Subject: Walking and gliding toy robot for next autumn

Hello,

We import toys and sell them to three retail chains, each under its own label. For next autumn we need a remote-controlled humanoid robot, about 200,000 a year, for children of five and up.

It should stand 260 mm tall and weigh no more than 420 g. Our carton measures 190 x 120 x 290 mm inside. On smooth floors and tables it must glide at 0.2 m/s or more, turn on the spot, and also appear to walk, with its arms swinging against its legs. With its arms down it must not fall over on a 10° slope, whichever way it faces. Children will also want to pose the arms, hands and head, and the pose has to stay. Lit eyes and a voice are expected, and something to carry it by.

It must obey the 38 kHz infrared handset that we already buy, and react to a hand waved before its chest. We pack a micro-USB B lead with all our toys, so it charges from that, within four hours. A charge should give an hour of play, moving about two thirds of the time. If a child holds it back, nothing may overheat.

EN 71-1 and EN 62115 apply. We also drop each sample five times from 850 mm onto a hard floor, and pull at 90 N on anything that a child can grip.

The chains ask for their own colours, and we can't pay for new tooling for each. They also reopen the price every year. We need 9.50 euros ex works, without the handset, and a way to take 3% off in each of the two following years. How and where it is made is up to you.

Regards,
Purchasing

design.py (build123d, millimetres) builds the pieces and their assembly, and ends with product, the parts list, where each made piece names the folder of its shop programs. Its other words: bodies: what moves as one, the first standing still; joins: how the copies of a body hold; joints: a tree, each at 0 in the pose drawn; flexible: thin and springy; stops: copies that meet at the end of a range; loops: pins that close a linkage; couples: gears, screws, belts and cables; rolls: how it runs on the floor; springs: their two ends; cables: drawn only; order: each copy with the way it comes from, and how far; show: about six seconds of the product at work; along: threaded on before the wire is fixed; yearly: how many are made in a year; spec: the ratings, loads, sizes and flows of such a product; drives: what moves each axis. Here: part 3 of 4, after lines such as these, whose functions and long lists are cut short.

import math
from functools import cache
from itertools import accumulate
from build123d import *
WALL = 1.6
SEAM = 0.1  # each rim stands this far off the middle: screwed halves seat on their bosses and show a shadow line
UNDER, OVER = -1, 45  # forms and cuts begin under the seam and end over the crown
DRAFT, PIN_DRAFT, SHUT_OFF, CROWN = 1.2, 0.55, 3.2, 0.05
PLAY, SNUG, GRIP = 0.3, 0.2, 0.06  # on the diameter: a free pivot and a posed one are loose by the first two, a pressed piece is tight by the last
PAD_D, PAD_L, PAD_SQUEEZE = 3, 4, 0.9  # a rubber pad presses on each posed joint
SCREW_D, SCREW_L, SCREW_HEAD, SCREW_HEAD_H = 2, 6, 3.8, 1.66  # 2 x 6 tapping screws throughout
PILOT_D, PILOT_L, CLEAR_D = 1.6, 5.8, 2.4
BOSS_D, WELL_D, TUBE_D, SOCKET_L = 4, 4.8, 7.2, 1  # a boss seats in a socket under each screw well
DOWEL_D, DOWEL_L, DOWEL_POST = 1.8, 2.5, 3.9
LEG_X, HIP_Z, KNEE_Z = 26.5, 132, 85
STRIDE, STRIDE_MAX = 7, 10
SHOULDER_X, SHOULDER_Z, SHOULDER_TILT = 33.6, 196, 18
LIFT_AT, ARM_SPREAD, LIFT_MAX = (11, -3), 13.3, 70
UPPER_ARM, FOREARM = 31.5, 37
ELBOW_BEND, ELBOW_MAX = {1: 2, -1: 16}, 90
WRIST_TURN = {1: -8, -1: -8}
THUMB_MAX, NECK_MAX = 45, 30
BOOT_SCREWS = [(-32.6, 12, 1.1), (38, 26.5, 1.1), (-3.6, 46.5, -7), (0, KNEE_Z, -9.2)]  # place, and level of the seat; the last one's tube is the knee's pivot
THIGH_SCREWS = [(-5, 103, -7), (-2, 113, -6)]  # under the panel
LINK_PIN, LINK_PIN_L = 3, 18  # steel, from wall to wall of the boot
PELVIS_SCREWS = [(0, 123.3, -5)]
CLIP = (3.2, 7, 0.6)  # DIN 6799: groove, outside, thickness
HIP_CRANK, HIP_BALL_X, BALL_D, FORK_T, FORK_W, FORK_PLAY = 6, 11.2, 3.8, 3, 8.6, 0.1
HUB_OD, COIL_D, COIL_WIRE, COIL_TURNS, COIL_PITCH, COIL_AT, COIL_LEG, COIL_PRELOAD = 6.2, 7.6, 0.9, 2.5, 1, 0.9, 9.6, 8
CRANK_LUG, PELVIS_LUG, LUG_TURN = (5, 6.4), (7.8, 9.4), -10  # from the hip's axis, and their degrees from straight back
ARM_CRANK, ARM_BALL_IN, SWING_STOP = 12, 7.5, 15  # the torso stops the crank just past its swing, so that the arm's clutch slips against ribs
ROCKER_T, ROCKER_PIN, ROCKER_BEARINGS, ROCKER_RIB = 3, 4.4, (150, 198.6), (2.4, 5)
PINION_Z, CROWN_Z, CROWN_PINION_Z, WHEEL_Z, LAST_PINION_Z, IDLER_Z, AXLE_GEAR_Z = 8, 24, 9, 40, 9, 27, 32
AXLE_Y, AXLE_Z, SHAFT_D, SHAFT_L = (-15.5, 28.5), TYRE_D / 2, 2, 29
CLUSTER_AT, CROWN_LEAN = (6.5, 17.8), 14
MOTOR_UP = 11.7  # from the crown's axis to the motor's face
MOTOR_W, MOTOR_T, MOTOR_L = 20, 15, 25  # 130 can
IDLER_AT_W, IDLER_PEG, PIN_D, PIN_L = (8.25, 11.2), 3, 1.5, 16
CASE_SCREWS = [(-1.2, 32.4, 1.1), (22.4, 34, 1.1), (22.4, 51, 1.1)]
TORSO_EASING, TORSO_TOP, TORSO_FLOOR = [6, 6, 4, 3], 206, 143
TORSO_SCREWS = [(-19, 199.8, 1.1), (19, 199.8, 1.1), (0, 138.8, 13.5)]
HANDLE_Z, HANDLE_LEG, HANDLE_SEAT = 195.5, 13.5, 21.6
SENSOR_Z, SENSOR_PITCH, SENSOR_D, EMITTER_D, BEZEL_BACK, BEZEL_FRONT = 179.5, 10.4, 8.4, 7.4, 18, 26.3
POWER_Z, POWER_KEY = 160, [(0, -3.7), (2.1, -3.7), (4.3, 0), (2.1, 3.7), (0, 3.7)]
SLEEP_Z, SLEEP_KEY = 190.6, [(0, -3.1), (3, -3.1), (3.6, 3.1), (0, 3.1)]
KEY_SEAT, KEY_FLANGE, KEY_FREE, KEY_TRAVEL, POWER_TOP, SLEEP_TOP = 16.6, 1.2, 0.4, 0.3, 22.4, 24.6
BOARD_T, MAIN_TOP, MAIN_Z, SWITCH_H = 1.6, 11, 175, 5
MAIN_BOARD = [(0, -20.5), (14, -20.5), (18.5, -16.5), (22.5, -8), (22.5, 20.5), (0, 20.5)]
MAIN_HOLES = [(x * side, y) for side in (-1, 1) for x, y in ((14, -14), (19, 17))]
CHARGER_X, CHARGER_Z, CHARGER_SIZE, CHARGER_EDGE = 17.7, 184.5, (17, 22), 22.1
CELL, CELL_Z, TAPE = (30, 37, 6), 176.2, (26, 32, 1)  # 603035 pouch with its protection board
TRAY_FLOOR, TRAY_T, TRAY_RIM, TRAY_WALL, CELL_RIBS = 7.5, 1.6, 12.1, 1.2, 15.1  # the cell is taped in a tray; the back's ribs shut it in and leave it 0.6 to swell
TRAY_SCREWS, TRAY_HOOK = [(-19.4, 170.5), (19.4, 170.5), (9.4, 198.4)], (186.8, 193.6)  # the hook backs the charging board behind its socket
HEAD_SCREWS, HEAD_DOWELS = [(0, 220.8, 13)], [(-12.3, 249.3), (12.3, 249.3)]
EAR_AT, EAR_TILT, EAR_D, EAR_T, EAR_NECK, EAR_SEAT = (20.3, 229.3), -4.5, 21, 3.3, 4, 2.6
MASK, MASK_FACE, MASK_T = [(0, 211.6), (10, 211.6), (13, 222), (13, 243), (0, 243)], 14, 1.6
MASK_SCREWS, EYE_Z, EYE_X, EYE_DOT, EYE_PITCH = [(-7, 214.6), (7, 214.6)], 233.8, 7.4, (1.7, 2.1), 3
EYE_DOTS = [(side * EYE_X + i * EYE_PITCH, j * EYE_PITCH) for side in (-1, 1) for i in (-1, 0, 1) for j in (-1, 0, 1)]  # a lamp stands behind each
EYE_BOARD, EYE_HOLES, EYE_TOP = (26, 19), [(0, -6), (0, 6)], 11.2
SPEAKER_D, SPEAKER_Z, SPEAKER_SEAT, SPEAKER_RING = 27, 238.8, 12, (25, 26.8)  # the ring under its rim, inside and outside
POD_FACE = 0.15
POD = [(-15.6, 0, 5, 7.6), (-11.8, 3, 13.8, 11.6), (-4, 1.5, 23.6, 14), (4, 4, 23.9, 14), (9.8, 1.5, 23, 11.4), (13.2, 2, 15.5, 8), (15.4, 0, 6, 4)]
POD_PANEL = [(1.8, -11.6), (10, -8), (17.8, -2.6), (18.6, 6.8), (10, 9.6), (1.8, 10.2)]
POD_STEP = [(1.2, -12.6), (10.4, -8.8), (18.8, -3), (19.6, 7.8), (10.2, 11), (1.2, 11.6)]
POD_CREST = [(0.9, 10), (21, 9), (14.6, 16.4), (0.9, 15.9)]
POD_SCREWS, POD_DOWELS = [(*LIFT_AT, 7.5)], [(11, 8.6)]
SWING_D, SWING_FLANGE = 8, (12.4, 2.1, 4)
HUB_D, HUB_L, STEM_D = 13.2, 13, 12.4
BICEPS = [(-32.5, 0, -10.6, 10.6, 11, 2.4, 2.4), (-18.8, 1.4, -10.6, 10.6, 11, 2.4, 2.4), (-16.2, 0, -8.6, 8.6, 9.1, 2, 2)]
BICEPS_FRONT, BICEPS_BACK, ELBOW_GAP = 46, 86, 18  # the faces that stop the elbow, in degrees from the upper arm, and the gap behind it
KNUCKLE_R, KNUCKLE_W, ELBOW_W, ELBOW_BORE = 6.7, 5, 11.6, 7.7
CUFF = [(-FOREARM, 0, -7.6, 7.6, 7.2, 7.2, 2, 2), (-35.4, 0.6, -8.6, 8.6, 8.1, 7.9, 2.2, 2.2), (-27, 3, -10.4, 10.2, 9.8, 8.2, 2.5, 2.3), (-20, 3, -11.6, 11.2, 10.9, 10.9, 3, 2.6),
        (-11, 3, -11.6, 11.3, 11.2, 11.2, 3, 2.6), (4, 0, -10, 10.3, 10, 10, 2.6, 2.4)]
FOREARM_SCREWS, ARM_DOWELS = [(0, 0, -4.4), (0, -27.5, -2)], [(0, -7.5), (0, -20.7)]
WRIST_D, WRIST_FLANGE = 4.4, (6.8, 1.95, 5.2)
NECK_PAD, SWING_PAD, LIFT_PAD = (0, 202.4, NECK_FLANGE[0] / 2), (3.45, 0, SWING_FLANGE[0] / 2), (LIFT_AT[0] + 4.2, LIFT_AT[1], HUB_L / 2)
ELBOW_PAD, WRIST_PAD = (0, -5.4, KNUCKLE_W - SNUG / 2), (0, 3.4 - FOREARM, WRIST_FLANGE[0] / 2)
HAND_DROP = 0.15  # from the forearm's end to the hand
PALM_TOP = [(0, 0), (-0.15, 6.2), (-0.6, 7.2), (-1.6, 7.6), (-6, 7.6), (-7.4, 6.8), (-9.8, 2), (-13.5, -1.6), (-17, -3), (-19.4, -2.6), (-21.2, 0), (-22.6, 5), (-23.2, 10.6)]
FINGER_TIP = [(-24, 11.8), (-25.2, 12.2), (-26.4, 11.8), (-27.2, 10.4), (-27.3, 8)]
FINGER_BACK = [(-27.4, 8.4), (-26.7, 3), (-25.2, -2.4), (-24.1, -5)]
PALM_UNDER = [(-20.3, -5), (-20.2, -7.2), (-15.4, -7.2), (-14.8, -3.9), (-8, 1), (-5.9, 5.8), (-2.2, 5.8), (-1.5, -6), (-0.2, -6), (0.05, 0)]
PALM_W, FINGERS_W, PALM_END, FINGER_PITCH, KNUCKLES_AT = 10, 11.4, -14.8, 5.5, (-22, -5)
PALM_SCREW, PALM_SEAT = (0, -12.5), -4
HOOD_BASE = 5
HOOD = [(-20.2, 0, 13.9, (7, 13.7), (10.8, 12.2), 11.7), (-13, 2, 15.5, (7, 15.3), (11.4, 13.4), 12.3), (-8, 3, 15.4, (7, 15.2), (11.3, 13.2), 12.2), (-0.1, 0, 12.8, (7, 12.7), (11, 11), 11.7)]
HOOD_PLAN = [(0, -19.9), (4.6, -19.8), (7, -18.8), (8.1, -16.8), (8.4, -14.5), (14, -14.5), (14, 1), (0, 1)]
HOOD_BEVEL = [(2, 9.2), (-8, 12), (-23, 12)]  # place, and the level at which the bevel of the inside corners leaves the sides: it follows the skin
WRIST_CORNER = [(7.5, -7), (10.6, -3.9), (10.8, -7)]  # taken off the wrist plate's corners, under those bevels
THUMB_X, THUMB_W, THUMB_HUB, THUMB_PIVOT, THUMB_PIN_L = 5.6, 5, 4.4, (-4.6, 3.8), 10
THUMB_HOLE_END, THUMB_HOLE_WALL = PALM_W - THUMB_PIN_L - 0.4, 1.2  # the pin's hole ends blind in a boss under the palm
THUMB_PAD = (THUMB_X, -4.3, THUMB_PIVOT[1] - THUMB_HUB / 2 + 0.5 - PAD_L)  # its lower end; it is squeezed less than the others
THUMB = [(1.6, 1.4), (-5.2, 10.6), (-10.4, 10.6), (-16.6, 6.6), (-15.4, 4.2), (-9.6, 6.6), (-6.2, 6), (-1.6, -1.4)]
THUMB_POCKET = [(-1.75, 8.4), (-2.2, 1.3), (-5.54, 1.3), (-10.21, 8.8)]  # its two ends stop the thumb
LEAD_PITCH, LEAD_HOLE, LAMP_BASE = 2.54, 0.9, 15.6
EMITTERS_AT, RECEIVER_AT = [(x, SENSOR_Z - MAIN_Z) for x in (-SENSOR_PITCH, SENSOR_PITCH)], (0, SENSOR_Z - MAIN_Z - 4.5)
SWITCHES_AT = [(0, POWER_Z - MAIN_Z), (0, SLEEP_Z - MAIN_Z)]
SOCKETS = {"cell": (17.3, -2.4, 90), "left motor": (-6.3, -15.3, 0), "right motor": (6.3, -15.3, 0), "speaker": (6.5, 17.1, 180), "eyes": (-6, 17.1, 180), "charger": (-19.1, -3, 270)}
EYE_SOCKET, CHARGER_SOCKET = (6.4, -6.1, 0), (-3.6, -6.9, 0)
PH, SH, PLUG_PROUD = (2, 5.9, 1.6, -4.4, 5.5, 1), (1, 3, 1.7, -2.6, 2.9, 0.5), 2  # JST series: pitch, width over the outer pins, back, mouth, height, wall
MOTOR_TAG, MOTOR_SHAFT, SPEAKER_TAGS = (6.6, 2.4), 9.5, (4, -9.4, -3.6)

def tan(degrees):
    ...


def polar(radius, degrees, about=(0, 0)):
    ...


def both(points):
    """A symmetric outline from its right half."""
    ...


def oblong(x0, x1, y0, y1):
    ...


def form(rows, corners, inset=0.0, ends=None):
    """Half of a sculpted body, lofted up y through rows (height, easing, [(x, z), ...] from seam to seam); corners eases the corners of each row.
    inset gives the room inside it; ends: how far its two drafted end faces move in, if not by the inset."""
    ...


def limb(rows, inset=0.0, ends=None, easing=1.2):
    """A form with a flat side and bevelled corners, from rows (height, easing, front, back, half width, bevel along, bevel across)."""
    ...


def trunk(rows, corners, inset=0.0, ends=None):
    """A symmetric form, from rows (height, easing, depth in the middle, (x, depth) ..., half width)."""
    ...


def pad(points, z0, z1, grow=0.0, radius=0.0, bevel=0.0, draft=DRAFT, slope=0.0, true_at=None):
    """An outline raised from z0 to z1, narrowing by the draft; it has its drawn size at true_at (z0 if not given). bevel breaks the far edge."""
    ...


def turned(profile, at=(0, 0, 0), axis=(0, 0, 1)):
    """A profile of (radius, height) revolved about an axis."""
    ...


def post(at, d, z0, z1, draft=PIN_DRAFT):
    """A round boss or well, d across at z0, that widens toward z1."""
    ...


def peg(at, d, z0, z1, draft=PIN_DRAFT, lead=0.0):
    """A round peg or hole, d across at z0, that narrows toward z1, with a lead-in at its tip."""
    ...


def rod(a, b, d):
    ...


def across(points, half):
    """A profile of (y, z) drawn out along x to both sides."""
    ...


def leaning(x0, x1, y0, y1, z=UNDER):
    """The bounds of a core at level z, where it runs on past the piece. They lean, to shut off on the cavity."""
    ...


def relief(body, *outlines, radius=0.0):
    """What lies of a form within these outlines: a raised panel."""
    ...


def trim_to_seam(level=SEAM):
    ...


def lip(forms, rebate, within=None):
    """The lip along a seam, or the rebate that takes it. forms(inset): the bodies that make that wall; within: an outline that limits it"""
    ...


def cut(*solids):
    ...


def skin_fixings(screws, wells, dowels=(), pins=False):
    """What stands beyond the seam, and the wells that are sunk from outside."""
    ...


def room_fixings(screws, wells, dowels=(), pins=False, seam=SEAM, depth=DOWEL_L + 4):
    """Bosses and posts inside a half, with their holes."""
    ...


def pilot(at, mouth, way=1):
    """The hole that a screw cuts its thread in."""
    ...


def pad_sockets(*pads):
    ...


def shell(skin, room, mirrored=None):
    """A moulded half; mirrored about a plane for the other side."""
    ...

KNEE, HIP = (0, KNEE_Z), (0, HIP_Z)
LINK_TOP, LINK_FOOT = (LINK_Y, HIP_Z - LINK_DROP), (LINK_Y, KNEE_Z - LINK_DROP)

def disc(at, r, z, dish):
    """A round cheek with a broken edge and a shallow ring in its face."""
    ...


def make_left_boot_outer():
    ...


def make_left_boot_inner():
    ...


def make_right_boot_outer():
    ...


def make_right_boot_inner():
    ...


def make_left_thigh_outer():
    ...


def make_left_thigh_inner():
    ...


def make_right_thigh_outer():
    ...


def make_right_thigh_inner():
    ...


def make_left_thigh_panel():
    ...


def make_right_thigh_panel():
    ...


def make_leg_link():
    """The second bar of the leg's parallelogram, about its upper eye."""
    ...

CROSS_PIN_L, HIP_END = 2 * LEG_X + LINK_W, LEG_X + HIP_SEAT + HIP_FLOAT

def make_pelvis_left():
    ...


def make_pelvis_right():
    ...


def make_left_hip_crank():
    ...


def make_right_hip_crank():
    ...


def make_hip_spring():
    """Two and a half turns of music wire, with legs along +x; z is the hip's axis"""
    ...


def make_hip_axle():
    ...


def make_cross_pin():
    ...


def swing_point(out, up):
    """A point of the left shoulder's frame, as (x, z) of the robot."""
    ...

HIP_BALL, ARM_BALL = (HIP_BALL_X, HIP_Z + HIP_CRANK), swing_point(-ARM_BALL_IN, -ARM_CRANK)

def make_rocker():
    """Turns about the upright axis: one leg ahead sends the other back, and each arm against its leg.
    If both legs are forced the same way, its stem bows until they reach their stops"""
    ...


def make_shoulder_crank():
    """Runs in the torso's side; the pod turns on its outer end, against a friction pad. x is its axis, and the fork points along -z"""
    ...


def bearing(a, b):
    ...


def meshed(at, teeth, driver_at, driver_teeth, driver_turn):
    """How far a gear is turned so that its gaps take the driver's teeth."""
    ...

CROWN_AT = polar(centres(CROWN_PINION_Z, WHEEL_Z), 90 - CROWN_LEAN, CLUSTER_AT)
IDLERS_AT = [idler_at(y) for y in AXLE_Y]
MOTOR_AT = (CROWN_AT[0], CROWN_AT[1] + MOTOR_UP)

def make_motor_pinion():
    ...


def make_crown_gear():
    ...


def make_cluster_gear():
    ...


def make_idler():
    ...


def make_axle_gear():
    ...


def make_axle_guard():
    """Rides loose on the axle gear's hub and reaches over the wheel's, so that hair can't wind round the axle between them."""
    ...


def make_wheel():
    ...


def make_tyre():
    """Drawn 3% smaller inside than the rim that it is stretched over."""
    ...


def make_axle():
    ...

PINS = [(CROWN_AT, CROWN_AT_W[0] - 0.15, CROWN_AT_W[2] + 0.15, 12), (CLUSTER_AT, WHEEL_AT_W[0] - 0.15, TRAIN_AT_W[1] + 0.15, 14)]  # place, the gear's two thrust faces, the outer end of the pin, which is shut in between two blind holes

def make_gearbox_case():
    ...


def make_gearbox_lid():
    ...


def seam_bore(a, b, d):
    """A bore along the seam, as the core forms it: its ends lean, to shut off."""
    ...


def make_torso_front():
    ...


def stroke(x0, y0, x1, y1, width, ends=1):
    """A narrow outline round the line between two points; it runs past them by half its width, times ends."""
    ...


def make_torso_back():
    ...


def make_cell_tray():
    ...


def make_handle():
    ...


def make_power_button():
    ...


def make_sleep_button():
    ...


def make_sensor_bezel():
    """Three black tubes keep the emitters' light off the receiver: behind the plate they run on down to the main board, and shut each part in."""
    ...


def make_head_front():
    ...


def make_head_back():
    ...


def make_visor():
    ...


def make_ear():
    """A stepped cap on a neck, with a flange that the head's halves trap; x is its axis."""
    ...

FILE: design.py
def make_eye_mask():
    """Shows eighteen lamps as two patterns of dots, and carries the eye board and the boss for the head's screw"""
    (x, y, seat), back = HEAD_SCREWS[0], MASK_FACE - MASK_T
    posts = [(px, EYE_Z + py) for px, py in EYE_HOLES]
    with BuildPart() as mask:
        with BuildSketch(Plane.XY.offset(back)):
            Polygon(*both(MASK), align=None)
            with Locations(*MASK_SCREWS):
                Circle(CLEAR_D / 2, mode=Mode.SUBTRACT)
        extrude(amount=MASK_T, taper=DRAFT)
        add([post((x, y), BOSS_D, -seat, back + 0.5), *(post(at, 4.3, EYE_TOP, back + 0.5) for at in posts), *(peg(at, 4.3, back + 0.5, EYE_TOP + 6) for at in posts)])
        cut(*(turned([(0, back), (EYE_DOT[0] / 2, back), (EYE_DOT[1] / 2, MASK_FACE), (0, MASK_FACE)], (px, EYE_Z + py, 0)) for px, py in EYE_DOTS))
        cut(pilot((x, y), -seat), peg((x, y), 2.4, MASK_FACE + 1, 2), *(peg(at, PILOT_D, EYE_TOP - 0.4, EYE_TOP + 5) for at in posts))
    return mask.part


# ---------------------------------------------------------------- Arms

ARM_HANGS = -90 - (SHOULDER_TILT - ARM_SPREAD)  # the arm's direction in the pod


def pod(inset=0.0):
    return form([(y, e, [(POD_FACE, 0), (POD_FACE + 0.02 * w, 0.8 * w), (POD_FACE + min(2.4, 0.3 * a), w), (0.62 * a, 0.97 * w), (0.95 * a, 0.62 * w), (a, 0)]) for y, e, a, w in POD], [1, 1.2, 5, 3], inset)


def pod_lip(rebate):
    return lip(lambda inset: [pod(inset)], rebate, oblong(-5, 30, 5.5, 11.5))


@cache
def pod_skin(wells):
    with BuildPart() as skin:
        add(pod())
        add(relief(pod(-0.35), POD_STEP, radius=3.6))
        add(relief(pod(-0.7), POD_PANEL, radius=3))
        add(pad(POD_CREST, UNDER, 3.4, radius=1, bevel=1, draft=4))
        trim_to_seam()
        if not wells:
            add(pod_lip(False))
        skin_fixings(POD_SCREWS, wells, POD_DOWELS, not wells)
    return skin.part


@cache
def pod_room(wells):
    side = STEM_D / 2 + 0.02
    down, up = polar(side, ARM_HANGS - 90, LIFT_AT), polar(side, ARM_HANGS + LIFT_MAX + 90, LIFT_AT)
    with BuildPart() as room:
        add(pod(WALL))
        add(pad([LIFT_AT, down, polar(22, ARM_HANGS, down), polar(28, ARM_HANGS + LIFT_MAX / 2, LIFT_AT), polar(22, ARM_HANGS + LIFT_MAX, up), up], UNDER, HUB_L / 2 + 0.3, draft=SHUT_OFF, true_at=0))
        add(seam_bore((-1, 0), (SWING_FLANGE[1] + 0.4, 0), SWING_D + SNUG))
        pad_sockets(SWING_PAD if wells else LIFT_PAD)
        room_fixings(POD_SCREWS, wells, POD_DOWELS, not wells)
        if wells:
            add(pod_lip(True))
    return room.part


def make_left_pod_front():
    return shell(pod_skin(False), pod_room(False))


def make_left_pod_back():
    return shell(pod_skin(True), pod_room(True), Plane.XY)


def make_right_pod_front():
    return shell(pod_skin(False), pod_room(False), Plane.XY)


def make_right_pod_back():
    return shell(pod_skin(True), pod_room(True))


ELBOW = (0, -UPPER_ARM)


def wedge(at, first, last, grow=0.0):
    """What lies between two directions from a point, the long way round if need be."""
    return pad([at, *(polar(70, first + (last - first) * k / 4, at) for k in range(5))], UNDER - 1, 14, grow, true_at=0)


def hub(d, length):
    return turned([(0, -length / 2), (d / 2 - 0.5, 0.12 - length / 2), (d / 2, 0.6 - length / 2), (d / 2, length / 2 - 0.6), (d / 2 - 0.5, length / 2 - 0.12), (0, length / 2)], axis=(1, 0, 0))


@cache
def upper_arm_skin(inner):
    with BuildPart() as skin:
        add(limb(BICEPS) & wedge(ELBOW, 90 - BICEPS_BACK, 90 + BICEPS_FRONT))
        cut(post(ELBOW, 2 * KNUCKLE_R + 0.9, KNUCKLE_W - 0.5, OVER, DRAFT))
        add([peg(ELBOW, 2 * KNUCKLE_R + 0.2, UNDER, KNUCKLE_W - SNUG / 2, DRAFT), hub(HUB_D, HUB_L), rod((0, 0, 0), (0, -17.6, 0), STEM_D)])
        trim_to_seam(0)  # glued halves seat on their rims, and two dowels clock them
        skin_fixings([], False, ARM_DOWELS, not inner)
    return skin.part


@cache
def upper_arm_room(inner):
    with BuildPart() as room:
        add(limb(BICEPS, WALL) & wedge(ELBOW, 90 - BICEPS_BACK, 90 + BICEPS_FRONT, -WALL))
        cut(post(ELBOW, 2 * (KNUCKLE_R + WALL) + 0.9, UNDER - 1, OVER, DRAFT))
        add([hub(HUB_D - 2 * WALL, HUB_L - 2 * WALL), rod((0, 0, 0), (0, -18.4, 0), STEM_D - 2 * WALL), rod((-HUB_L, 0, 0), (HUB_L, 0, 0), BOSS_D + 0.5), peg(ELBOW, ELBOW_BORE, UNDER, KNUCKLE_W + 1)])
        room_fixings([], False, ARM_DOWELS, not inner, 0, DOWEL_L + 1.5)
    return room.part


def make_left_upper_arm_outer():
    return shell(upper_arm_skin(False), upper_arm_room(False))


def make_left_upper_arm_inner():
    return shell(upper_arm_skin(True), upper_arm_room(True), Plane.XY)


def make_right_upper_arm_outer():
    return shell(upper_arm_skin(False), upper_arm_room(False), Plane.XY)


def make_right_upper_arm_inner():
    return shell(upper_arm_skin(True), upper_arm_room(True))


def cuff(inner, inset=0.0):
    rows = [(y, e, a, z, wi if inner else wo, b, c) for y, e, a, z, wo, wi, b, c in CUFF]
    return limb(rows, inset) & wedge((0, 0), 90 + BICEPS_FRONT + ELBOW_MAX, 450 - BICEPS_BACK - ELBOW_GAP, -inset)


def forearm_lip(rebate):
    return lip(lambda inset: [limb([(y, e, a, z, w, b, c) for y, e, a, z, w, _, b, c in CUFF], inset)], rebate, oblong(-15, 15, 3 - FOREARM, -13))


@cache
def forearm_skin(inner):
    with BuildPart() as skin:
        add(cuff(inner))
        add(disc((0, 0), KNUCKLE_R - 0.4, ELBOW_W, 4.3))
        add(pad([polar(r, turn) for r, turn in ((6, 90 - BICEPS_BACK), (9, 90 - BICEPS_BACK), (9.6, 85 - BICEPS_BACK - ELBOW_GAP), (6, 85 - BICEPS_BACK - ELBOW_GAP))], UNDER, 4, true_at=0))  # stops the straight arm
        trim_to_seam()
        if inner:
            add(forearm_lip(False))
        skin_fixings(FOREARM_SCREWS, inner)
    return skin.part


@cache
def forearm_room(inner):
    with BuildPart() as room:
        add(cuff(inner, WALL))
        cut(post((0, 0), 2 * (KNUCKLE_R + WALL) + 0.6, UNDER - 1, OVER, DRAFT))
        add([peg((0, 0), 2 * KNUCKLE_R + 1.2, UNDER, KNUCKLE_W, SHUT_OFF), peg((0, 0), 2 * (KNUCKLE_R - WALL), 0, ELBOW_W - 2.1, DRAFT), rod((0, -FOREARM - 1, 0), (0, -FOREARM + 3, 0), WRIST_D + SNUG)])
        if not inner:
            pad_sockets(ELBOW_PAD, WRIST_PAD)
        room_fixings(FOREARM_SCREWS, inner)
        if not inner:
            add(forearm_lip(True))
    return room.part


def make_left_forearm_outer():
    return shell(forearm_skin(False), forearm_room(False))


def make_left_forearm_inner():
    return shell(forearm_skin(True), forearm_room(True), Plane.XY)


def make_right_forearm_outer():
    return shell(forearm_skin(False), forearm_room(False), Plane.XY)


def make_right_forearm_inner():
    return shell(forearm_skin(True), forearm_room(True))


def wrist_peg():
    flange, low, high = WRIST_FLANGE
    return turned([(0, -0.8), (WRIST_D / 2, -0.8), (WRIST_D / 2, low), (flange / 2, low + 0.05), (flange / 2, high - 0.1), (0.3, high), (0, high)], axis=(0, 1, 0))


def knuckles():
    half = [(2.3, FINGERS_W - 0.3), (1.6, FINGERS_W - 0.2), (1.4, FINGERS_W + 0.5), (0.3, FINGERS_W + 0.6), (0, FINGERS_W + 0.6)]
    return turned([*((r, -x) for r, x in reversed(half)), *half], (0, *KNUCKLES_AT), (1, 0, 0))


def finger_grooves(profile, last=0.6):
    """Three V grooves, sunk into a profile of (y, z); last is their depth at its end."""
    ways = [polar(1, bearing(a, b) + 90) for a, b in zip(profile[:1] + profile, profile[1:] + profile[-1:])]
    depths = [0.6] * (len(profile) - 1) + [last]
    sections = [[(dx, y + deep * wy, z + deep * wz) for dx, deep in ((-0.9, -0.3), (0.9, -0.3), (0, depth))] for (y, z), (wy, wz), depth in zip(profile, ways, depths)]
    return [Pos(x, 0) * Solid.make_loft([Wire.make_polygon(section) for section in sections], ruled=True) for x in (-FINGER_PITCH, 0, FINGER_PITCH)]


@cache
def hand_skin():
    plan = both([(0, -31), (FINGERS_W, -31), (FINGERS_W, PALM_END), (PALM_W, PALM_END), (PALM_W, 1), (0, 1)])
    with BuildPart() as skin:
        add(across([(0.2, -11), *PALM_TOP, *FINGER_TIP, (-27.6, -11)], 15) & pad(plan, -11, 13, true_at=-7, draft=0.8))
        cut(*finger_grooves([*PALM_TOP[-4:], *FINGER_TIP[:-1]]), post(PALM_SCREW, WELL_D - 0.4, PALM_SEAT + WALL, 12))
        add([wrist_peg(), knuckles()])
        cut(across(THUMB_POCKET, 12) & pad(oblong(THUMB_X - THUMB_W / 2, THUMB_X + THUMB_W / 2, -12, 0), 1, 9, 0.08, draft=-PIN_DRAFT))
        cut(peg(THUMB_PAD, PAD_D - GRIP, 2.6, THUMB_PAD[2]))
    return skin.part


@cache
def hand_room():
    with BuildPart() as room:
        add(across([(-30.8, -13), (-29.6, 8.4), *FINGER_BACK, *PALM_UNDER, (6, 0), (6.8, -13)], 17) & leaning(-16, 16, -35, 10, -13))
        add(finger_grooves(FINGER_BACK[:-1], -0.1))  # they run out before the knuckles, so that the core draws
        cut(wrist_peg(), knuckles(), post(PALM_SCREW, TUBE_D - 0.4, PALM_SEAT, 8), pad(oblong(THUMB_X - 4.2, PALM_W + 1, -10, -1.5), -0.2, 8, draft=-SHUT_OFF))
        cut(post(THUMB_PAD, PAD_D + 3, THUMB_PAD[2] - 1.2, 0.5))
        cut(pad(oblong(THUMB_HOLE_END - THUMB_HOLE_WALL, THUMB_X, -8.5, -1.5), THUMB_PIVOT[1] - SHAFT_D / 2 - THUMB_HOLE_WALL, 8, draft=-DRAFT))
        add([Rot(0, 0, turn) * across(WRIST_CORNER, 2.5) for turn in (90, -90)])
        add(peg(PALM_SCREW, CLEAR_D, PALM_SEAT - 1, PALM_SEAT + WALL + 0.3, 0))
    return room.part


def thumb_pin_hole(reach=PALM_W + 1):
    return rod((THUMB_HOLE_END, *THUMB_PIVOT), (reach, *THUMB_PIVOT), SHAFT_D + SNUG / 2)


def make_left_hand():
    return shell(hand_skin(), hand_room() + thumb_pin_hole())


def make_right_hand():
    return shell(hand_skin(), hand_room() + thumb_pin_hole(), Plane.YZ)


@cache
def hood_skin():
    with BuildPart() as skin:
        add(relief(trunk(HOOD, [3, 3, 1.5]), both(HOOD_PLAN)))
        cut(*(post((x, -11.5), 1.1, 15, 17, 30) for x in (-2.8, 0, 2.8)))
        trim_to_seam()
    return skin.part


@cache
def hood_room():
    seat = HOOD_BASE - PALM_SEAT
    gables = [both([(0, UNDER - 1), (PALM_W + 2, UNDER - 1), (PALM_W + 2, level - 2), (0, level + PALM_W)]) for _, level in HOOD_BEVEL]
    roof = Solid.make_loft([Wire.make_polygon([(x, y, z) for x, z in gable]) for (y, _), gable in zip(HOOD_BEVEL, gables)], ruled=True)
    with BuildPart() as room:
        add(across([(1.5, UNDER), (0.8, 11.1), (-1.8, 11.3), (-8, 13.4), (-14, 13.4), (-21, 12.3), (-21.8, UNDER)], 15) & pad(oblong(-PALM_W, PALM_W, -25, 5), UNDER - 1, 15.4, 0.1, draft=SHUT_OFF, true_at=11) & roof)
        add(across([(1.6, UNDER), (1.2, 2), (-6, 0.4), (-9, 3.6), (-14.5, 7.4), (-22, 7.6), (-22.5, UNDER)], 17) & leaning(-16, 16, -25, 5))
        cut(post(PALM_SCREW, BOSS_D, seat, OVER))  # boss for the palm's screw
        add(peg(PALM_SCREW, PILOT_D, seat - 1, seat + 5, 0))
    return room.part


def make_left_hand_cover():
    return shell(hood_skin(), hood_room(), Plane.XY)


def make_right_hand_cover():
    with BuildPart() as cover:
        add(make_left_hand_cover())
        mirror(about=Plane.YZ, mode=Mode.REPLACE)
    return cover.part


def make_thumb():
    """About its pivot, a steel pin that the hand's cover shuts into a blind hole."""
    with BuildPart() as thumb:
        add(pad(THUMB, 0, THUMB_W / 2, radius=1, bevel=0.7))
        add(peg((0, 0), THUMB_HUB, 0, THUMB_W / 2, DRAFT))
        cut(peg((0, 0), SHAFT_D + SNUG, UNDER, THUMB_W, 0))
        cut(*(pad(stroke(*joint, 0.6), THUMB_W / 2 - 0.35, THUMB_W, draft=-15) for joint in ((-5.6, 10, -6, 6.6), (-10.3, 10, -9.7, 7))))
        mirror(about=Plane.XY)
    return thumb.part


# ---------------------------------------------------------------- Boards

def bare_board(outline, holes=(), leads=()):
    with BuildPart() as board:
        with BuildSketch():
            Polygon(*outline, align=None)
            for places, d in ((holes, 2.2), (leads, LEAD_HOLE)):
                if places:
                    with Locations(*places):
                        Circle(d / 2, mode=Mode.SUBTRACT)
        extrude(amount=BOARD_T)
    return board.part


MAIN_OUTLINE = both(MAIN_BOARD)
EYE_OUTLINE, CHARGER_OUTLINE = (oblong(-w / 2, w / 2, -h / 2, h / 2) for w, h in (EYE_BOARD, CHARGER_SIZE))


def make_main_board():
    leads = [(x + k * LEAD_PITCH, y) for (x, y), steps in (*((at, (-0.5, 0.5)) for at in EMITTERS_AT), (RECEIVER_AT, (-1, 0, 1))) for k in steps]
    return bare_board(MAIN_OUTLINE, MAIN_HOLES, leads)


def make_eye_board():
    return bare_board(EYE_OUTLINE, EYE_HOLES)


def make_charging_board():
    return bare_board(CHARGER_OUTLINE)


# ---------------------------------------------------------------- Bought parts

def make_screw():
    r, head = SCREW_D / 2, SCREW_HEAD / 2
    with BuildPart() as screw:
        with BuildSketch(Plane.XZ):
            Polygon((0, -SCREW_L), (0.2, -SCREW_L), (r, 1.6 - SCREW_L), (r, 0), (head, 0), (head, 0.96), (1.3, SCREW_HEAD_H), (0, SCREW_HEAD_H), align=None)
        revolve(axis=Axis.Z)
        with BuildSketch(Plane.XY.offset(SCREW_HEAD_H)):
            Rectangle(2.1, 0.5)
            Rectangle(0.5, 2.1)
        extrude(amount=-0.9, mode=Mode.SUBTRACT)
    return screw.part


def make_clip():
    """Open toward +y."""
    groove, outside, thickness = CLIP
    with BuildPart() as clip:
        with BuildSketch():
            Circle(outside / 2)
            Circle(groove / 2, mode=Mode.SUBTRACT)
            Rectangle(0.85 * groove, outside, align=(Align.CENTER, Align.MIN), mode=Mode.SUBTRACT)
        extrude(amount=thickness)
    return clip.part


def dowel_pin(d, length):
    with BuildPart() as pin:
        Cylinder(d / 2, length, align=(Align.CENTER, Align.CENTER, Align.MIN))
        chamfer(pin.edges().filter_by(GeomType.CIRCLE), d / 10)
    return pin.part


def make_gear_pin():
    return dowel_pin(PIN_D, PIN_L)


def make_link_pin():
    return dowel_pin(LINK_PIN, LINK_PIN_L)


def make_thumb_pin():
    return dowel_pin(SHAFT_D, THUMB_PIN_L)


def make_motor():
    with BuildPart() as can:
        with BuildSketch():
            Circle(MOTOR_W / 2)
            Rectangle(MOTOR_W, MOTOR_T, mode=Mode.INTERSECT)
        extrude(amount=-MOTOR_L)
        add([peg((0, 0), 6, 0, 1.6, 0), peg((0, 0), 10, -MOTOR_L, -MOTOR_L - 2, 0)])
        with Locations(*((x, 0, -MOTOR_L - MOTOR_TAG[1] / 2) for x in (-MOTOR_TAG[0], MOTOR_TAG[0]))):
            Box(0.4, 2, MOTOR_TAG[1])
        cut(peg((0, 0), SHAFT_D + 0.06, 2, -MOTOR_L - 1, 0))
    return can.part


def make_motor_shaft():
    with BuildPart() as shaft:
        add(peg((0, 0), SHAFT_D, -MOTOR_L - 0.9, MOTOR_SHAFT, 0, 0.2))
    return shaft.part


def make_motor_capacitor():
    """A 100 nF disc whose legs lie on the motor's tags."""
    reach = MOTOR_TAG[0] + 0.2
    with BuildPart() as disc_capacitor:
        add(Pos(0, -2.6) * peg((0, 0), 4, -1.8, 0, 0))
        with Locations((0, -0.7, -0.25)):
            Box(2 * reach, 0.5, 0.5)
    return disc_capacitor.part


def make_cell():
    with BuildPart() as cell:
        Box(*CELL)
        fillet(cell.edges().filter_by(Axis.Y), 1.5)
    return cell.part


def make_foam_tape():
    with BuildPart() as tape:
        Box(*TAPE)
    return tape.part


def make_friction_pad():
    with BuildPart() as rubber:
        Cylinder(PAD_D / 2, PAD_L, align=(Align.CENTER, Align.CENTER, Align.MIN))
    return rubber.part


def make_speaker():
    r = SPEAKER_D / 2
    with BuildPart() as speaker:
        with BuildSketch(Plane.XZ):
            Polygon((0, -0.6), (3.5, -0.9), (r - 1.8, -0.4), (r - 1.6, 0), (r, 0), (r, -2), (7.5, -3.2), (7, -5.4), (0, -5.4), align=None)
        revolve(axis=Axis.Z)
        with Locations((*SPEAKER_TAGS[:2], SPEAKER_TAGS[2] + 0.6)):
            Box(5, 2.2, 1.2)
    return speaker.part


def legs(places, length):
    with Locations(*((x, y, -length / 2) for x, y in places)):
        add(Solid.make_box(0.5, 0.5, length, Plane((-0.25, -0.25, -length / 2))))


LEG_L = LAMP_BASE - MAIN_TOP + BOARD_T + 0.6


def make_emitter():
    with BuildPart() as lamp:
        add([peg((0, 0), 5.8, 0, 1, 0), peg((0, 0), 5, 1, 8.6, 0)])
        fillet(lamp.edges().sort_by(Axis.Z)[-1], 2.4)
        legs([(-LEAD_PITCH / 2, 0), (LEAD_PITCH / 2, 0)], LEG_L)
    return lamp.part


def make_receiver():
    """Lies on its back behind the middle window, its legs bent down into the board."""
    with BuildPart() as receiver:
        with Locations((0, -1.2, 1.1)):
            Box(6, 7.4, 2.2)
        add(peg((0, 0), 4.6, 2.2, 5, 0))
        fillet(receiver.edges().sort_by(Axis.Z)[-1], 2)
        legs([(k * LEAD_PITCH, RECEIVER_AT[1] - EMITTERS_AT[0][1]) for k in (-1, 0, 1)], LEG_L)
    return receiver.part


def jst_plug(series, pins, tight=0.04):
    """As it sits in its socket; the rib along one side is its key."""
    pitch, ends, back, mouth, height, wall = series
    with BuildPart() as plug:
        with BuildSketch(Plane.XZ.offset(wall - back)), Locations((0, height / 2)):
            Rectangle(pitch * (pins - 1) + ends - 2 * wall + tight, height - 2 * wall + tight)
            Rectangle(pitch, height / 2 - wall / 2, align=(Align.CENTER, Align.MIN))
        extrude(amount=back - wall - mouth + PLUG_PROUD)
    return plug.part


def jst_socket(series, pins):
    pitch, ends, back, mouth, height, _ = series
    with BuildPart() as housing:
        with Locations((0, (back + mouth) / 2, height / 2)):
            Box(pitch * (pins - 1) + ends, back - mouth, height)
        cut(jst_plug(series, pins, 0))
    return housing.part


def make_motor_socket():
    return jst_socket(PH, 2)


def make_motor_plug():
    return jst_plug(PH, 2)


def make_cell_socket():
    return jst_socket(PH, 3)


def make_cell_plug():
    return jst_plug(PH, 3)


def make_signal_socket():
    return jst_socket(SH, 2)


def make_signal_plug():
    return jst_plug(SH, 2)


def make_speaker_socket():
    return jst_socket(SH, 3)


def make_speaker_plug():
    """Three ways with the middle one empty, so that it can't be swapped with the two-way plug of the eyes."""
    return jst_plug(SH, 3)


def make_charger_socket():
    return jst_socket(SH, 4)


def make_charger_plug():
    return jst_plug(SH, 4)


def make_switch():
    with BuildPart() as switch:
        Box(6, 6, 3.5, align=(Align.CENTER, Align.CENTER, Align.MIN))
        cut(peg((0, 0), 3.6, 2.5 - KEY_TRAVEL, 4, 0))
    return switch.part


def make_switch_plunger():
    with BuildPart() as plunger:
        add(peg((0, 0), 3.5, 2.5, SWITCH_H, 0))
    return plunger.part


# ---------------------------------------------------------------- The pose

SIDES = {1: "left", -1: "right"}
SIDE_ON, FACE_ON, TURNED_OVER = Plane.YZ.location, Plane.XZ.location, Rot(0, 180, 0)
STEP, SINK = ((HIP_Z - KNEE_Z) * f for f in (math.sin(math.radians(STRIDE)), 1 - math.cos(math.radians(STRIDE))))
ROCK = -math.degrees(math.asin(HIP_CRANK * tan(STRIDE) / HIP_BALL_X))
SWING = math.degrees(math.atan(ARM_BALL[0] * math.sin(math.radians(ROCK)) / ARM_CRANK))
BODY = Pos(0, 0, -SINK)
TORSO, PELVIS_AT = BODY * FACE_ON, BODY * SIDE_ON
MAIN, EYES = TORSO * Pos(0, MAIN_Z, MAIN_TOP) * TURNED_OVER, TORSO * Pos(0, EYE_Z, EYE_TOP - BOARD_T)
CHARGER = BODY * Pos(CHARGER_X, CHARGER_EDGE - CHARGER_SIZE[0] / 2, CHARGER_Z) * SIDE_ON
PORT = {name: MAIN * Pos(x, y, BOARD_T) * Rot(0, 0, turn) for name, (x, y, turn) in SOCKETS.items()}
PORT["eye board"], PORT["charging board"] = EYES * Pos(*EYE_SOCKET[:2]) * TURNED_OVER, CHARGER * Pos(*CHARGER_SOCKET[:2], BOARD_T) * Rot(-90, 0, 0) * Pos(0, -SH[2], -SH[4] / 2)
PORTS = {"Motor": ["left motor", "right motor"], "Cell": ["cell"], "Signal": ["eyes", "eye board"], "Speaker": ["speaker"], "Charger": ["charger", "charging board"]}
SPEAKER = TORSO * Pos(0, SPEAKER_Z, -SPEAKER_SEAT) * TURNED_OVER
HANDLE_AT = TORSO * Pos(0, HANDLE_Z, SEAM - HANDLE_SEAT) * TURNED_OVER


def shoulder(side):
    """Pod and upper arm, swung by the rocker."""
    out = Vector(side * math.cos(math.radians(SHOULDER_TILT)), 0, math.sin(math.radians(SHOULDER_TILT)))
    level = Plane((side * SHOULDER_X, 0, SHOULDER_Z), x_dir=out, z_dir=(0, -side, 0)).location
    swung, (x, z) = BODY * level * Rot(SWING, 0, 0), swing_point(*LIFT_AT)
    return swung, swung * level.inverse() * Pos(side * x, 0, z) * Rot(0, -side * ARM_SPREAD, 0) * SIDE_ON


BOOT = {s: Pos(s * LEG_X, s * STEP, 0) * SIDE_ON for s in SIDES}
THIGH_AT = {s: BODY * Pos(s * LEG_X, 0, HIP_Z) * Rot(s * STRIDE, 0, 0) * Pos(0, 0, -HIP_Z) * SIDE_ON for s in SIDES}
LINK_AT = {s: BODY * Pos(s * LEG_X, *LINK_TOP) * Rot(s * STRIDE, 0, 0) * SIDE_ON for s in SIDES}
POD_AT, UPPER = ({s: shoulder(s)[k] for s in SIDES} for k in (0, 1))
FORE = {s: UPPER[s] * Pos(*ELBOW) * Rot(0, 0, -ELBOW_BEND[s]) for s in SIDES}
HAND = {s: FORE[s] * Pos(0, -FOREARM - HAND_DROP) * Rot(0, 90 + s * WRIST_TURN[s], 0) for s in SIDES}

THUMB_AT = {s: HAND[s] * Pos(s * THUMB_X, *THUMB_PIVOT) * SIDE_ON for s in SIDES}
MOTOR = {s: BOOT[s] * Plane((*MOTOR_AT, 0), x_dir=(0, 0, 1), z_dir=(0, -1, 0)).location for s in SIDES}
ROCKER = BODY * Rot(0, 0, ROCK) * FACE_ON
HIP_AT, CRANK_AT = PELVIS_AT * Pos(*HIP), {s: THIGH_AT[s] * Pos(*HIP, -s * LEG_X) for s in SIDES}
SPRING_AT = {s: HIP_AT * Rot(0, 0, LUG_TURN) * Rot(90 - 90 * s, 0, 0) * Pos(0, 0, COIL_AT) for s in SIDES}
CELL_DEPTH = TRAY_FLOOR + TAPE[2] + CELL[2] / 2

CROWN_TURN = 90 + 180 / CROWN_Z
CLUSTER_TURN = meshed(CLUSTER_AT, WHEEL_Z, CROWN_AT, CROWN_PINION_Z, CROWN_TURN)
IDLER_TURNS = [meshed(at, IDLER_Z, CLUSTER_AT, LAST_PINION_Z, CLUSTER_TURN) for at in IDLERS_AT]
AXLE_TURNS = [meshed((y, AXLE_Z), AXLE_GEAR_Z, at, IDLER_Z, turn) for y, at, turn in zip(AXLE_Y, IDLERS_AT, IDLER_TURNS)]
AXLES = [BOOT[s] * Pos(y, AXLE_Z) * Rot(0, 0, turn) for s in SIDES for y, turn in zip(AXLE_Y, AXLE_TURNS)]
IDLERS = [BOOT[s] * Pos(*at) * Rot(0, 0, turn) for s in SIDES for at, turn in zip(IDLERS_AT, IDLER_TURNS)]


def driven(place, x, y, level, hand):
    """A screw whose head bears at that level, on the side toward hand x z."""
    return place * Pos(x, y, hand * level) * Rot(0, 90 - 90 * hand, 0)


def in_wells(place, screws, hand):
    return [driven(place, x, y, seat + WALL, hand) for x, y, seat in screws]


def pressing(place, x, y, face, hand):
    """A pad at its free length, midway in its gap."""
    return driven(place, x, y, face - PAD_SQUEEZE / 2, hand)


PADS = [place for s in SIDES for place in (pressing(POD_AT[s], *SWING_PAD, -s), pressing(POD_AT[s], *LIFT_PAD, s), pressing(FORE[s], *ELBOW_PAD, s), pressing(FORE[s], *WRIST_PAD, s),
                                           HAND[s] * Pos(s * THUMB_PAD[0], *THUMB_PAD[1:]))]
PADS.append(pressing(TORSO, *NECK_PAD, 1))

if __name__ == "__main__":
    screw, pin, axle, wheel, tyre, axle_gear, idler = make_screw(), make_gear_pin(), make_axle(), make_wheel(), make_tyre(), make_axle_gear(), make_idler()
    case, lid, crown, cluster, pinion = make_gearbox_case(), make_gearbox_lid(), make_crown_gear(), make_cluster_gear(), make_motor_pinion()
    motor, shaft, capacitor, emitter, switch, plunger = make_motor(), make_motor_shaft(), make_motor_capacitor(), make_emitter(), make_switch(), make_switch_plunger()
    link, link_pin, shoulder_crank, thumb, thumb_pin, ear = make_leg_link(), make_link_pin(), make_shoulder_crank(), make_thumb(), make_thumb_pin(), make_ear()
    friction_pad, hip_spring, axle_guard = make_friction_pad(), make_hip_spring(), make_axle_guard()
    assembly = Compound(children=[
        TORSO * make_torso_front(),  # Torso front-1
        TORSO * make_torso_back(),  # Torso back-1
        HANDLE_AT * make_handle(),  # Handle-1
        TORSO * Pos(0, POWER_Z) * make_power_button(),  # Power button-1
        TORSO * Pos(0, SLEEP_Z) * make_sleep_button(),  # Sleep button-1
        TORSO * make_sensor_bezel(),  # Sensor bezel-1
        MAIN * make_main_board(),  # Main board-1
        *[TORSO * Pos(x, SENSOR_Z, LAMP_BASE) * emitter for x, _ in EMITTERS_AT],  # Infrared emitter
        TORSO * Pos(0, SENSOR_Z, LAMP_BASE) * make_receiver(),  # Infrared receiver-1
        *[MAIN * Pos(*at) * TURNED_OVER * switch for at in SWITCHES_AT],  # Switch
        *[MAIN * Pos(*at) * TURNED_OVER * plunger for at in SWITCHES_AT],  # Switch plunger
        CHARGER * make_charging_board(),  # Charging board-1
        *[PORT[name] * make_motor_socket() for name in PORTS["Motor"]],  # Motor socket
        *[PORT[name] * make_motor_plug() for name in PORTS["Motor"]],  # Motor plug
        *[PORT[name] * make_cell_socket() for name in PORTS["Cell"]],  # Cell socket
        *[PORT[name] * make_cell_plug() for name in PORTS["Cell"]],  # Cell plug
        *[PORT[name] * make_signal_socket() for name in PORTS["Signal"]],  # Signal socket
        *[PORT[name] * make_signal_plug() for name in PORTS["Signal"]],  # Signal plug
        *[PORT[name] * make_speaker_socket() for name in PORTS["Speaker"]],  # Speaker socket
        *[PORT[name] * make_speaker_plug() for name in PORTS["Speaker"]],  # Speaker plug
        *[PORT[name] * make_charger_socket() for name in PORTS["Charger"]],  # Charger socket
        *[PORT[name] * make_charger_plug() for name in PORTS["Charger"]],  # Charger plug
        TORSO * make_cell_tray(),  # Cell tray-1
        *[driven(TORSO, *at, TRAY_T - TRAY_FLOOR, 1) * screw for at in TRAY_SCREWS],  # Tray screw
        TORSO * Pos(0, CELL_Z, -TRAY_FLOOR - TAPE[2] / 2) * make_foam_tape(),  # Foam tape-1
        TORSO * Pos(0, CELL_Z, -CELL_DEPTH) * make_cell(),  # Cell-1
        *[place * screw for place in in_wells(TORSO, TORSO_SCREWS, -1)],  # Torso screw
        *[driven(TORSO, hand * HANDLE_LEG, HANDLE_Z, WALL - HANDLE_SEAT, 1) * screw for hand in SIDES],  # Handle screw
        *[driven(MAIN, *at, BOARD_T, 1) * screw for at in MAIN_HOLES],  # Main board screw
        PELVIS_AT * make_pelvis_left(),  # Pelvis left-1
        PELVIS_AT * make_pelvis_right(),  # Pelvis right-1
        *[place * screw for place in in_wells(PELVIS_AT, PELVIS_SCREWS, -1)],  # Pelvis screw
        ROCKER * make_rocker(),  # Rocker-1
        CRANK_AT[1] * make_left_hip_crank(),  # Left hip crank-1
        CRANK_AT[-1] * make_right_hip_crank(),  # Right hip crank-1
        *[SPRING_AT[s] * hip_spring for s in SIDES],  # Hip spring
        HIP_AT * make_hip_axle(),  # Hip axle-1
        HIP_AT * Pos(0, 0, -HIP_END - CLIP[2]) * Rot(0, 0, -STRIDE) * make_clip(),  # Hip clip-1
        PELVIS_AT * Pos(*LINK_TOP) * make_cross_pin(),  # Cross pin-1
        *[POD_AT[s] * Rot(-90, 0, 0) * shoulder_crank for s in SIDES],  # Shoulder crank
        TORSO * make_head_front(),  # Head front-1
        TORSO * make_head_back(),  # Head back-1
        TORSO * make_visor(),  # Visor-1
        *[TORSO * Rot(0, 90 - 90 * s, 0) * Pos(*EAR_AT) * Rot(0, 0, EAR_TILT) * ear for s in SIDES],  # Ear
        TORSO * make_eye_mask(),  # Eye mask-1
        EYES * make_eye_board(),  # Eye board-1
        SPEAKER * make_speaker(),  # Speaker-1
        *[place * screw for place in in_wells(TORSO, HEAD_SCREWS, -1)],  # Head screw
        *[driven(TORSO, *at, MASK_T - MASK_FACE, -1) * screw for at in MASK_SCREWS],  # Mask screw
        *[driven(EYES, *at, 0, -1) * screw for at in EYE_HOLES],  # Eye board screw
        THIGH_AT[1] * make_left_thigh_outer(),  # Left thigh outer-1
        THIGH_AT[1] * make_left_thigh_inner(),  # Left thigh inner-1
        THIGH_AT[1] * make_left_thigh_panel(),  # Left thigh panel-1
        THIGH_AT[-1] * make_right_thigh_outer(),  # Right thigh outer-1
        THIGH_AT[-1] * make_right_thigh_inner(),  # Right thigh inner-1
        THIGH_AT[-1] * make_right_thigh_panel(),  # Right thigh panel-1
        *[place * screw for s in SIDES for place in in_wells(THIGH_AT[s], THIGH_SCREWS, s)],  # Thigh screw
        *[LINK_AT[s] * link for s in SIDES],  # Leg link
        *[BOOT[s] * Pos(*LINK_FOOT, -LINK_PIN_L / 2) * link_pin for s in SIDES],  # Link pin
        BOOT[1] * make_left_boot_outer(),  # Left boot outer-1
        BOOT[1] * make_left_boot_inner(),  # Left boot inner-1
        BOOT[-1] * make_right_boot_outer(),  # Right boot outer-1
        BOOT[-1] * make_right_boot_inner(),  # Right boot inner-1
        *[place * screw for s in SIDES for place in in_wells(BOOT[s], BOOT_SCREWS, -s)],  # Boot screw
        *[BOOT[s] * case for s in SIDES],  # Gearbox case
        *[BOOT[s] * lid for s in SIDES],  # Gearbox lid
        *[place * screw for s in SIDES for place in in_wells(BOOT[s], CASE_SCREWS, 1)],  # Gearbox screw
        *[BOOT[s] * Pos(*at, end - PIN_L) * pin for s in SIDES for at, _, _, end in PINS],  # Gear pin
        *[MOTOR[s] * motor for s in SIDES],  # Motor
        *[MOTOR[s] * shaft for s in SIDES],  # Motor shaft
        *[MOTOR[s] * Pos(0, 0, -MOTOR_L - MOTOR_TAG[1]) * capacitor for s in SIDES],  # Motor capacitor
        *[MOTOR[s] * Pos(0, 0, MOTOR_UP - 7.4) * pinion for s in SIDES],  # Motor pinion
        *[BOOT[s] * Pos(*CROWN_AT) * Rot(0, 0, CROWN_TURN) * crown for s in SIDES],  # Crown gear
        *[BOOT[s] * Pos(*CLUSTER_AT) * Rot(0, 0, CLUSTER_TURN) * cluster for s in SIDES],  # Cluster gear
        *[place * idler for place in IDLERS],  # Idler
        *[place * axle for place in AXLES],  # Axle
        *[place * axle_gear for place in AXLES],  # Axle gear
        *[place * axle_guard for place in AXLES],  # Axle guard
        *[place * wheel for place in AXLES],  # Wheel
        *[place * tyre for place in AXLES],  # Tyre
        POD_AT[1] * make_left_pod_front(),  # Left pod front-1
        POD_AT[1] * make_left_pod_back(),  # Left pod back-1
        POD_AT[-1] * make_right_pod_front(),  # Right pod front-1
        POD_AT[-1] * make_right_pod_back(),  # Right pod back-1
        *[place * screw for s in SIDES for place in in_wells(POD_AT[s], POD_SCREWS, -s)],  # Pod screw
        UPPER[1] * make_left_upper_arm_outer(),  # Left upper arm outer-1
        UPPER[1] * make_left_upper_arm_inner(),  # Left upper arm inner-1
        UPPER[-1] * make_right_upper_arm_outer(),  # Right upper arm outer-1
        UPPER[-1] * make_right_upper_arm_inner(),  # Right upper arm inner-1
        FORE[1] * make_left_forearm_outer(),  # Left forearm outer-1
        FORE[1] * make_left_forearm_inner(),  # Left forearm inner-1
        FORE[-1] * make_right_forearm_outer(),  # Right forearm outer-1
        FORE[-1] * make_right_forearm_inner(),  # Right forearm inner-1
        *[place * screw for s in SIDES for place in in_wells(FORE[s], FOREARM_SCREWS, -s)],  # Forearm screw
        HAND[1] * make_left_hand(),  # Left hand-1
        HAND[-1] * make_right_hand(),  # Right hand-1
        HAND[1] * Pos(0, 0, HOOD_BASE) * make_left_hand_cover(),  # Left hand cover-1
        HAND[-1] * Pos(0, 0, HOOD_BASE) * make_right_hand_cover(),  # Right hand cover-1
        *[driven(HAND[s], *PALM_SCREW, PALM_SEAT + WALL, 1) * screw for s in SIDES],  # Hand screw
        *[THUMB_AT[s] * thumb for s in SIDES],  # Thumb
        *[HAND[s] * Pos(s * (PALM_W - THUMB_PIN_L - 0.2), *THUMB_PIVOT) * Rot(0, s * 90, 0) * thumb_pin for s in SIDES],  # Thumb pin
        *[place * friction_pad for place in PADS],  # Friction pad
    ])


# ---------------------------------------------------------------- The product

WHITE, STEEL_BLUE, NAVY, PALE_BLUE, BLACK, NATURAL = "#f4f1ea plastic", "#1f6690 plastic", "#16208a plastic", "#7f9db5 plastic", "#141414 plastic", "#ece6d4 plastic"
HALVES = [f"{side} {link} {half}" for side in ("Left", "Right") for link in ("boot", "thigh", "upper arm", "forearm") for half in ("outer", "inner")]
MOULDED = [
    ("ABS", WHITE, ["Torso front", "Torso back", "Handle", "Pelvis left", "Pelvis right", "Head front", "Head back", "Left hand", "Right hand", "Thumb", *HALVES]),
    ("ABS", STEEL_BLUE, ["Left pod front", "Left pod back", "Right pod front", "Right pod back", "Left thigh panel", "Right thigh panel"]),
    ("ABS", NAVY, ["Left hand cover", "Right hand cover"]),
    ("ABS", PALE_BLUE, ["Power button", "Sleep button", "Ear"]),
    ("ABS", BLACK, ["Sensor bezel", "Eye mask", "Cell tray", "Gearbox case", "Gearbox lid"]),
    ("PC", "#0c0a0a plastic", ["Visor"]),
    ("acetal (POM)", BLACK, ["Leg link", "Wheel"]),
    ("acetal (POM)", NATURAL, ["Rocker", "Left hip crank", "Right hip crank", "Shoulder crank", "Motor pinion", "Cluster gear", "Axle gear"]),
    ("PA6", NATURAL, ["Crown gear", "Idler", "Axle guard"]),
    ("TPE", "black rubber", ["Tyre"]),
]
SCREWS = ["Torso", "Handle", "Main board", "Tray", "Pelvis", "Head", "Mask", "Eye board", "Thigh", "Boot", "Gearbox", "Pod", "Forearm", "Hand"]
MOTOR_NAME, SWITCH_NAME = "130 size brushed DC motor 3.7 V 0.35 A 1.3 W, 8000 rpm at 0.7 mN m, knurled shaft end", "tactile push switch 6 x 6 x 5, 50 mA"
LEAN = 22  # of a shoulder crank as it goes onto its ball
NECK_RUBBER = f"Friction pad-{len(PADS)}"
OUTWARD, UP, AHEAD, BEHIND = [1, 0, 0], [0, 0, 1], [0, -1, 0], [0, 1, 0]


def made(name, material, finish):
    return {"folder": name.lower().replace(" ", "_"), "material": material, "finish": finish}


def spot(place, *point):
    return [round(v, 3) for v in (place * Pos(*point)).position]


def way(place, *direction):
    return [round(v, 5) for v in (place * Pos(*direction)).position - place.position]


def each(piece, side, count=1):
    """The copies of a piece on that side."""
    return [f"{piece}-{k + 1 + count * (side < 0)}" for k in range(count)]


def one(piece, side):
    return each(piece, side)[0]


def own(piece, side):
    return f"{SIDES[side].capitalize()} {piece}-1"


def hinge(name, on, moves, place, point=(0, 0, 0), axis=(0, 0, 1), **more):
    return {"name": name, "type": "hinge", "on": on, "moves": moves, "at": spot(place, *point), "axis": way(place, *axis), **more}


def ball_in_fork(crank, side, ball, crossing, cheek):
    """A ball of the rocker between a fork's cheeks. The two axes cross at that height, so the ball slides square to the line from there."""
    at = spot(ROCKER, side * ball[0], ball[1])
    spoke = (Vector(at) - Vector(spot(ROCKER, 0, crossing))).normalized()
    return {"between": [crank, "rocker"], "type": "slot", "at": at, "axis": way(Pos(), *spoke), "along": way(Pos(), *spoke.cross(Vector(cheek)))}


def plug_in(name):
    if name.endswith("motor"):  # in from behind, beside the rocker
        return {"put": [PLUG[name]], "path": [way(PORT[name], 0, -5.2, 0), [4 if "left" in name else -4, 0, 0], [0, 35, 0]]}
    return put(PLUG[name], way(PORT[name], 0, -1, 0), 5.2 if name == "cell" else 4)


def put(copies, direction=None, travel=30):
    return {"put": [copies] if isinstance(copies, str) else copies, **({"from": direction, "travel": travel} if direction else {})}


bodies = {"torso": [], "rocker": ["Rocker-1"], "power key": ["Power button-1", "Switch plunger-1"], "sleep key": ["Sleep button-1", "Switch plunger-2"],
          "head": ["Head front-1", "Head back-1", "Visor-1", "Ear-1", "Ear-2", "Eye mask-1", "Eye board-1", "Speaker-1", "Head screw-1", "Mask screw-1", "Mask screw-2", "Eye board screw-1", "Eye board screw-2",
                   "Signal socket-2", "Signal plug-2"]}
joins = [["Visor-1", "Head front-1", "glue"], ["Speaker-1", "Head back-1", "glue"], ["Sensor bezel-1", "Torso front-1", "glue"], ["Handle-1", "Torso back-1", "glue"], ["Foam tape-1", "Cell tray-1", "glue"], ["Cell-1", "Foam tape-1", "glue"],
         ["Cross pin-1", "Pelvis left-1", "press"], ["Hip clip-1", "Hip axle-1", "snap"],
         [NECK_RUBBER, "Torso front-1", "press"], *([part, "Main board-1", "solder"] for part in ("Infrared emitter-1", "Infrared emitter-2", "Infrared receiver-1", "Switch-1", "Switch-2"))]
SOCKET, PLUG = ({name: f"{kind} {part}-{k + 1}" for kind, names in PORTS.items() for k, name in enumerate(names)} for part in ("socket", "plug"))
# A plug is held by its detent
joins += [join for name in PORT for join in ([SOCKET[name], "Main board-1" if name in SOCKETS else f"{name.capitalize()}-1", "solder"], [PLUG[name], SOCKET[name], "press"])]
joints = [hinge("rocker", "torso", "rocker", ROCKER, (0, ROCKER_BEARINGS[0], 0), (0, 1, 0)),
          hinge("neck", "torso", "head", TORSO, (0, TORSO_TOP, 0), (0, 1, 0), range=[-NECK_MAX, NECK_MAX], holds_by=[NECK_RUBBER, "Head front-1"]),
          *({"name": name, "type": "slide", "on": "torso", "moves": name, "at": spot(TORSO, 0, z, KEY_SEAT), "axis": BEHIND, "range": [-KEY_FREE, KEY_TRAVEL]} for name, z in (("power key", POWER_Z), ("sleep key", SLEEP_Z)))]
stops = [{"joint": "neck", "at": end, "between": ["Head back-1", "Torso back-1"]} for end in (-NECK_MAX, NECK_MAX)]
loops, couples, drives, wheels, springs, order = [], [], [], [], [], []
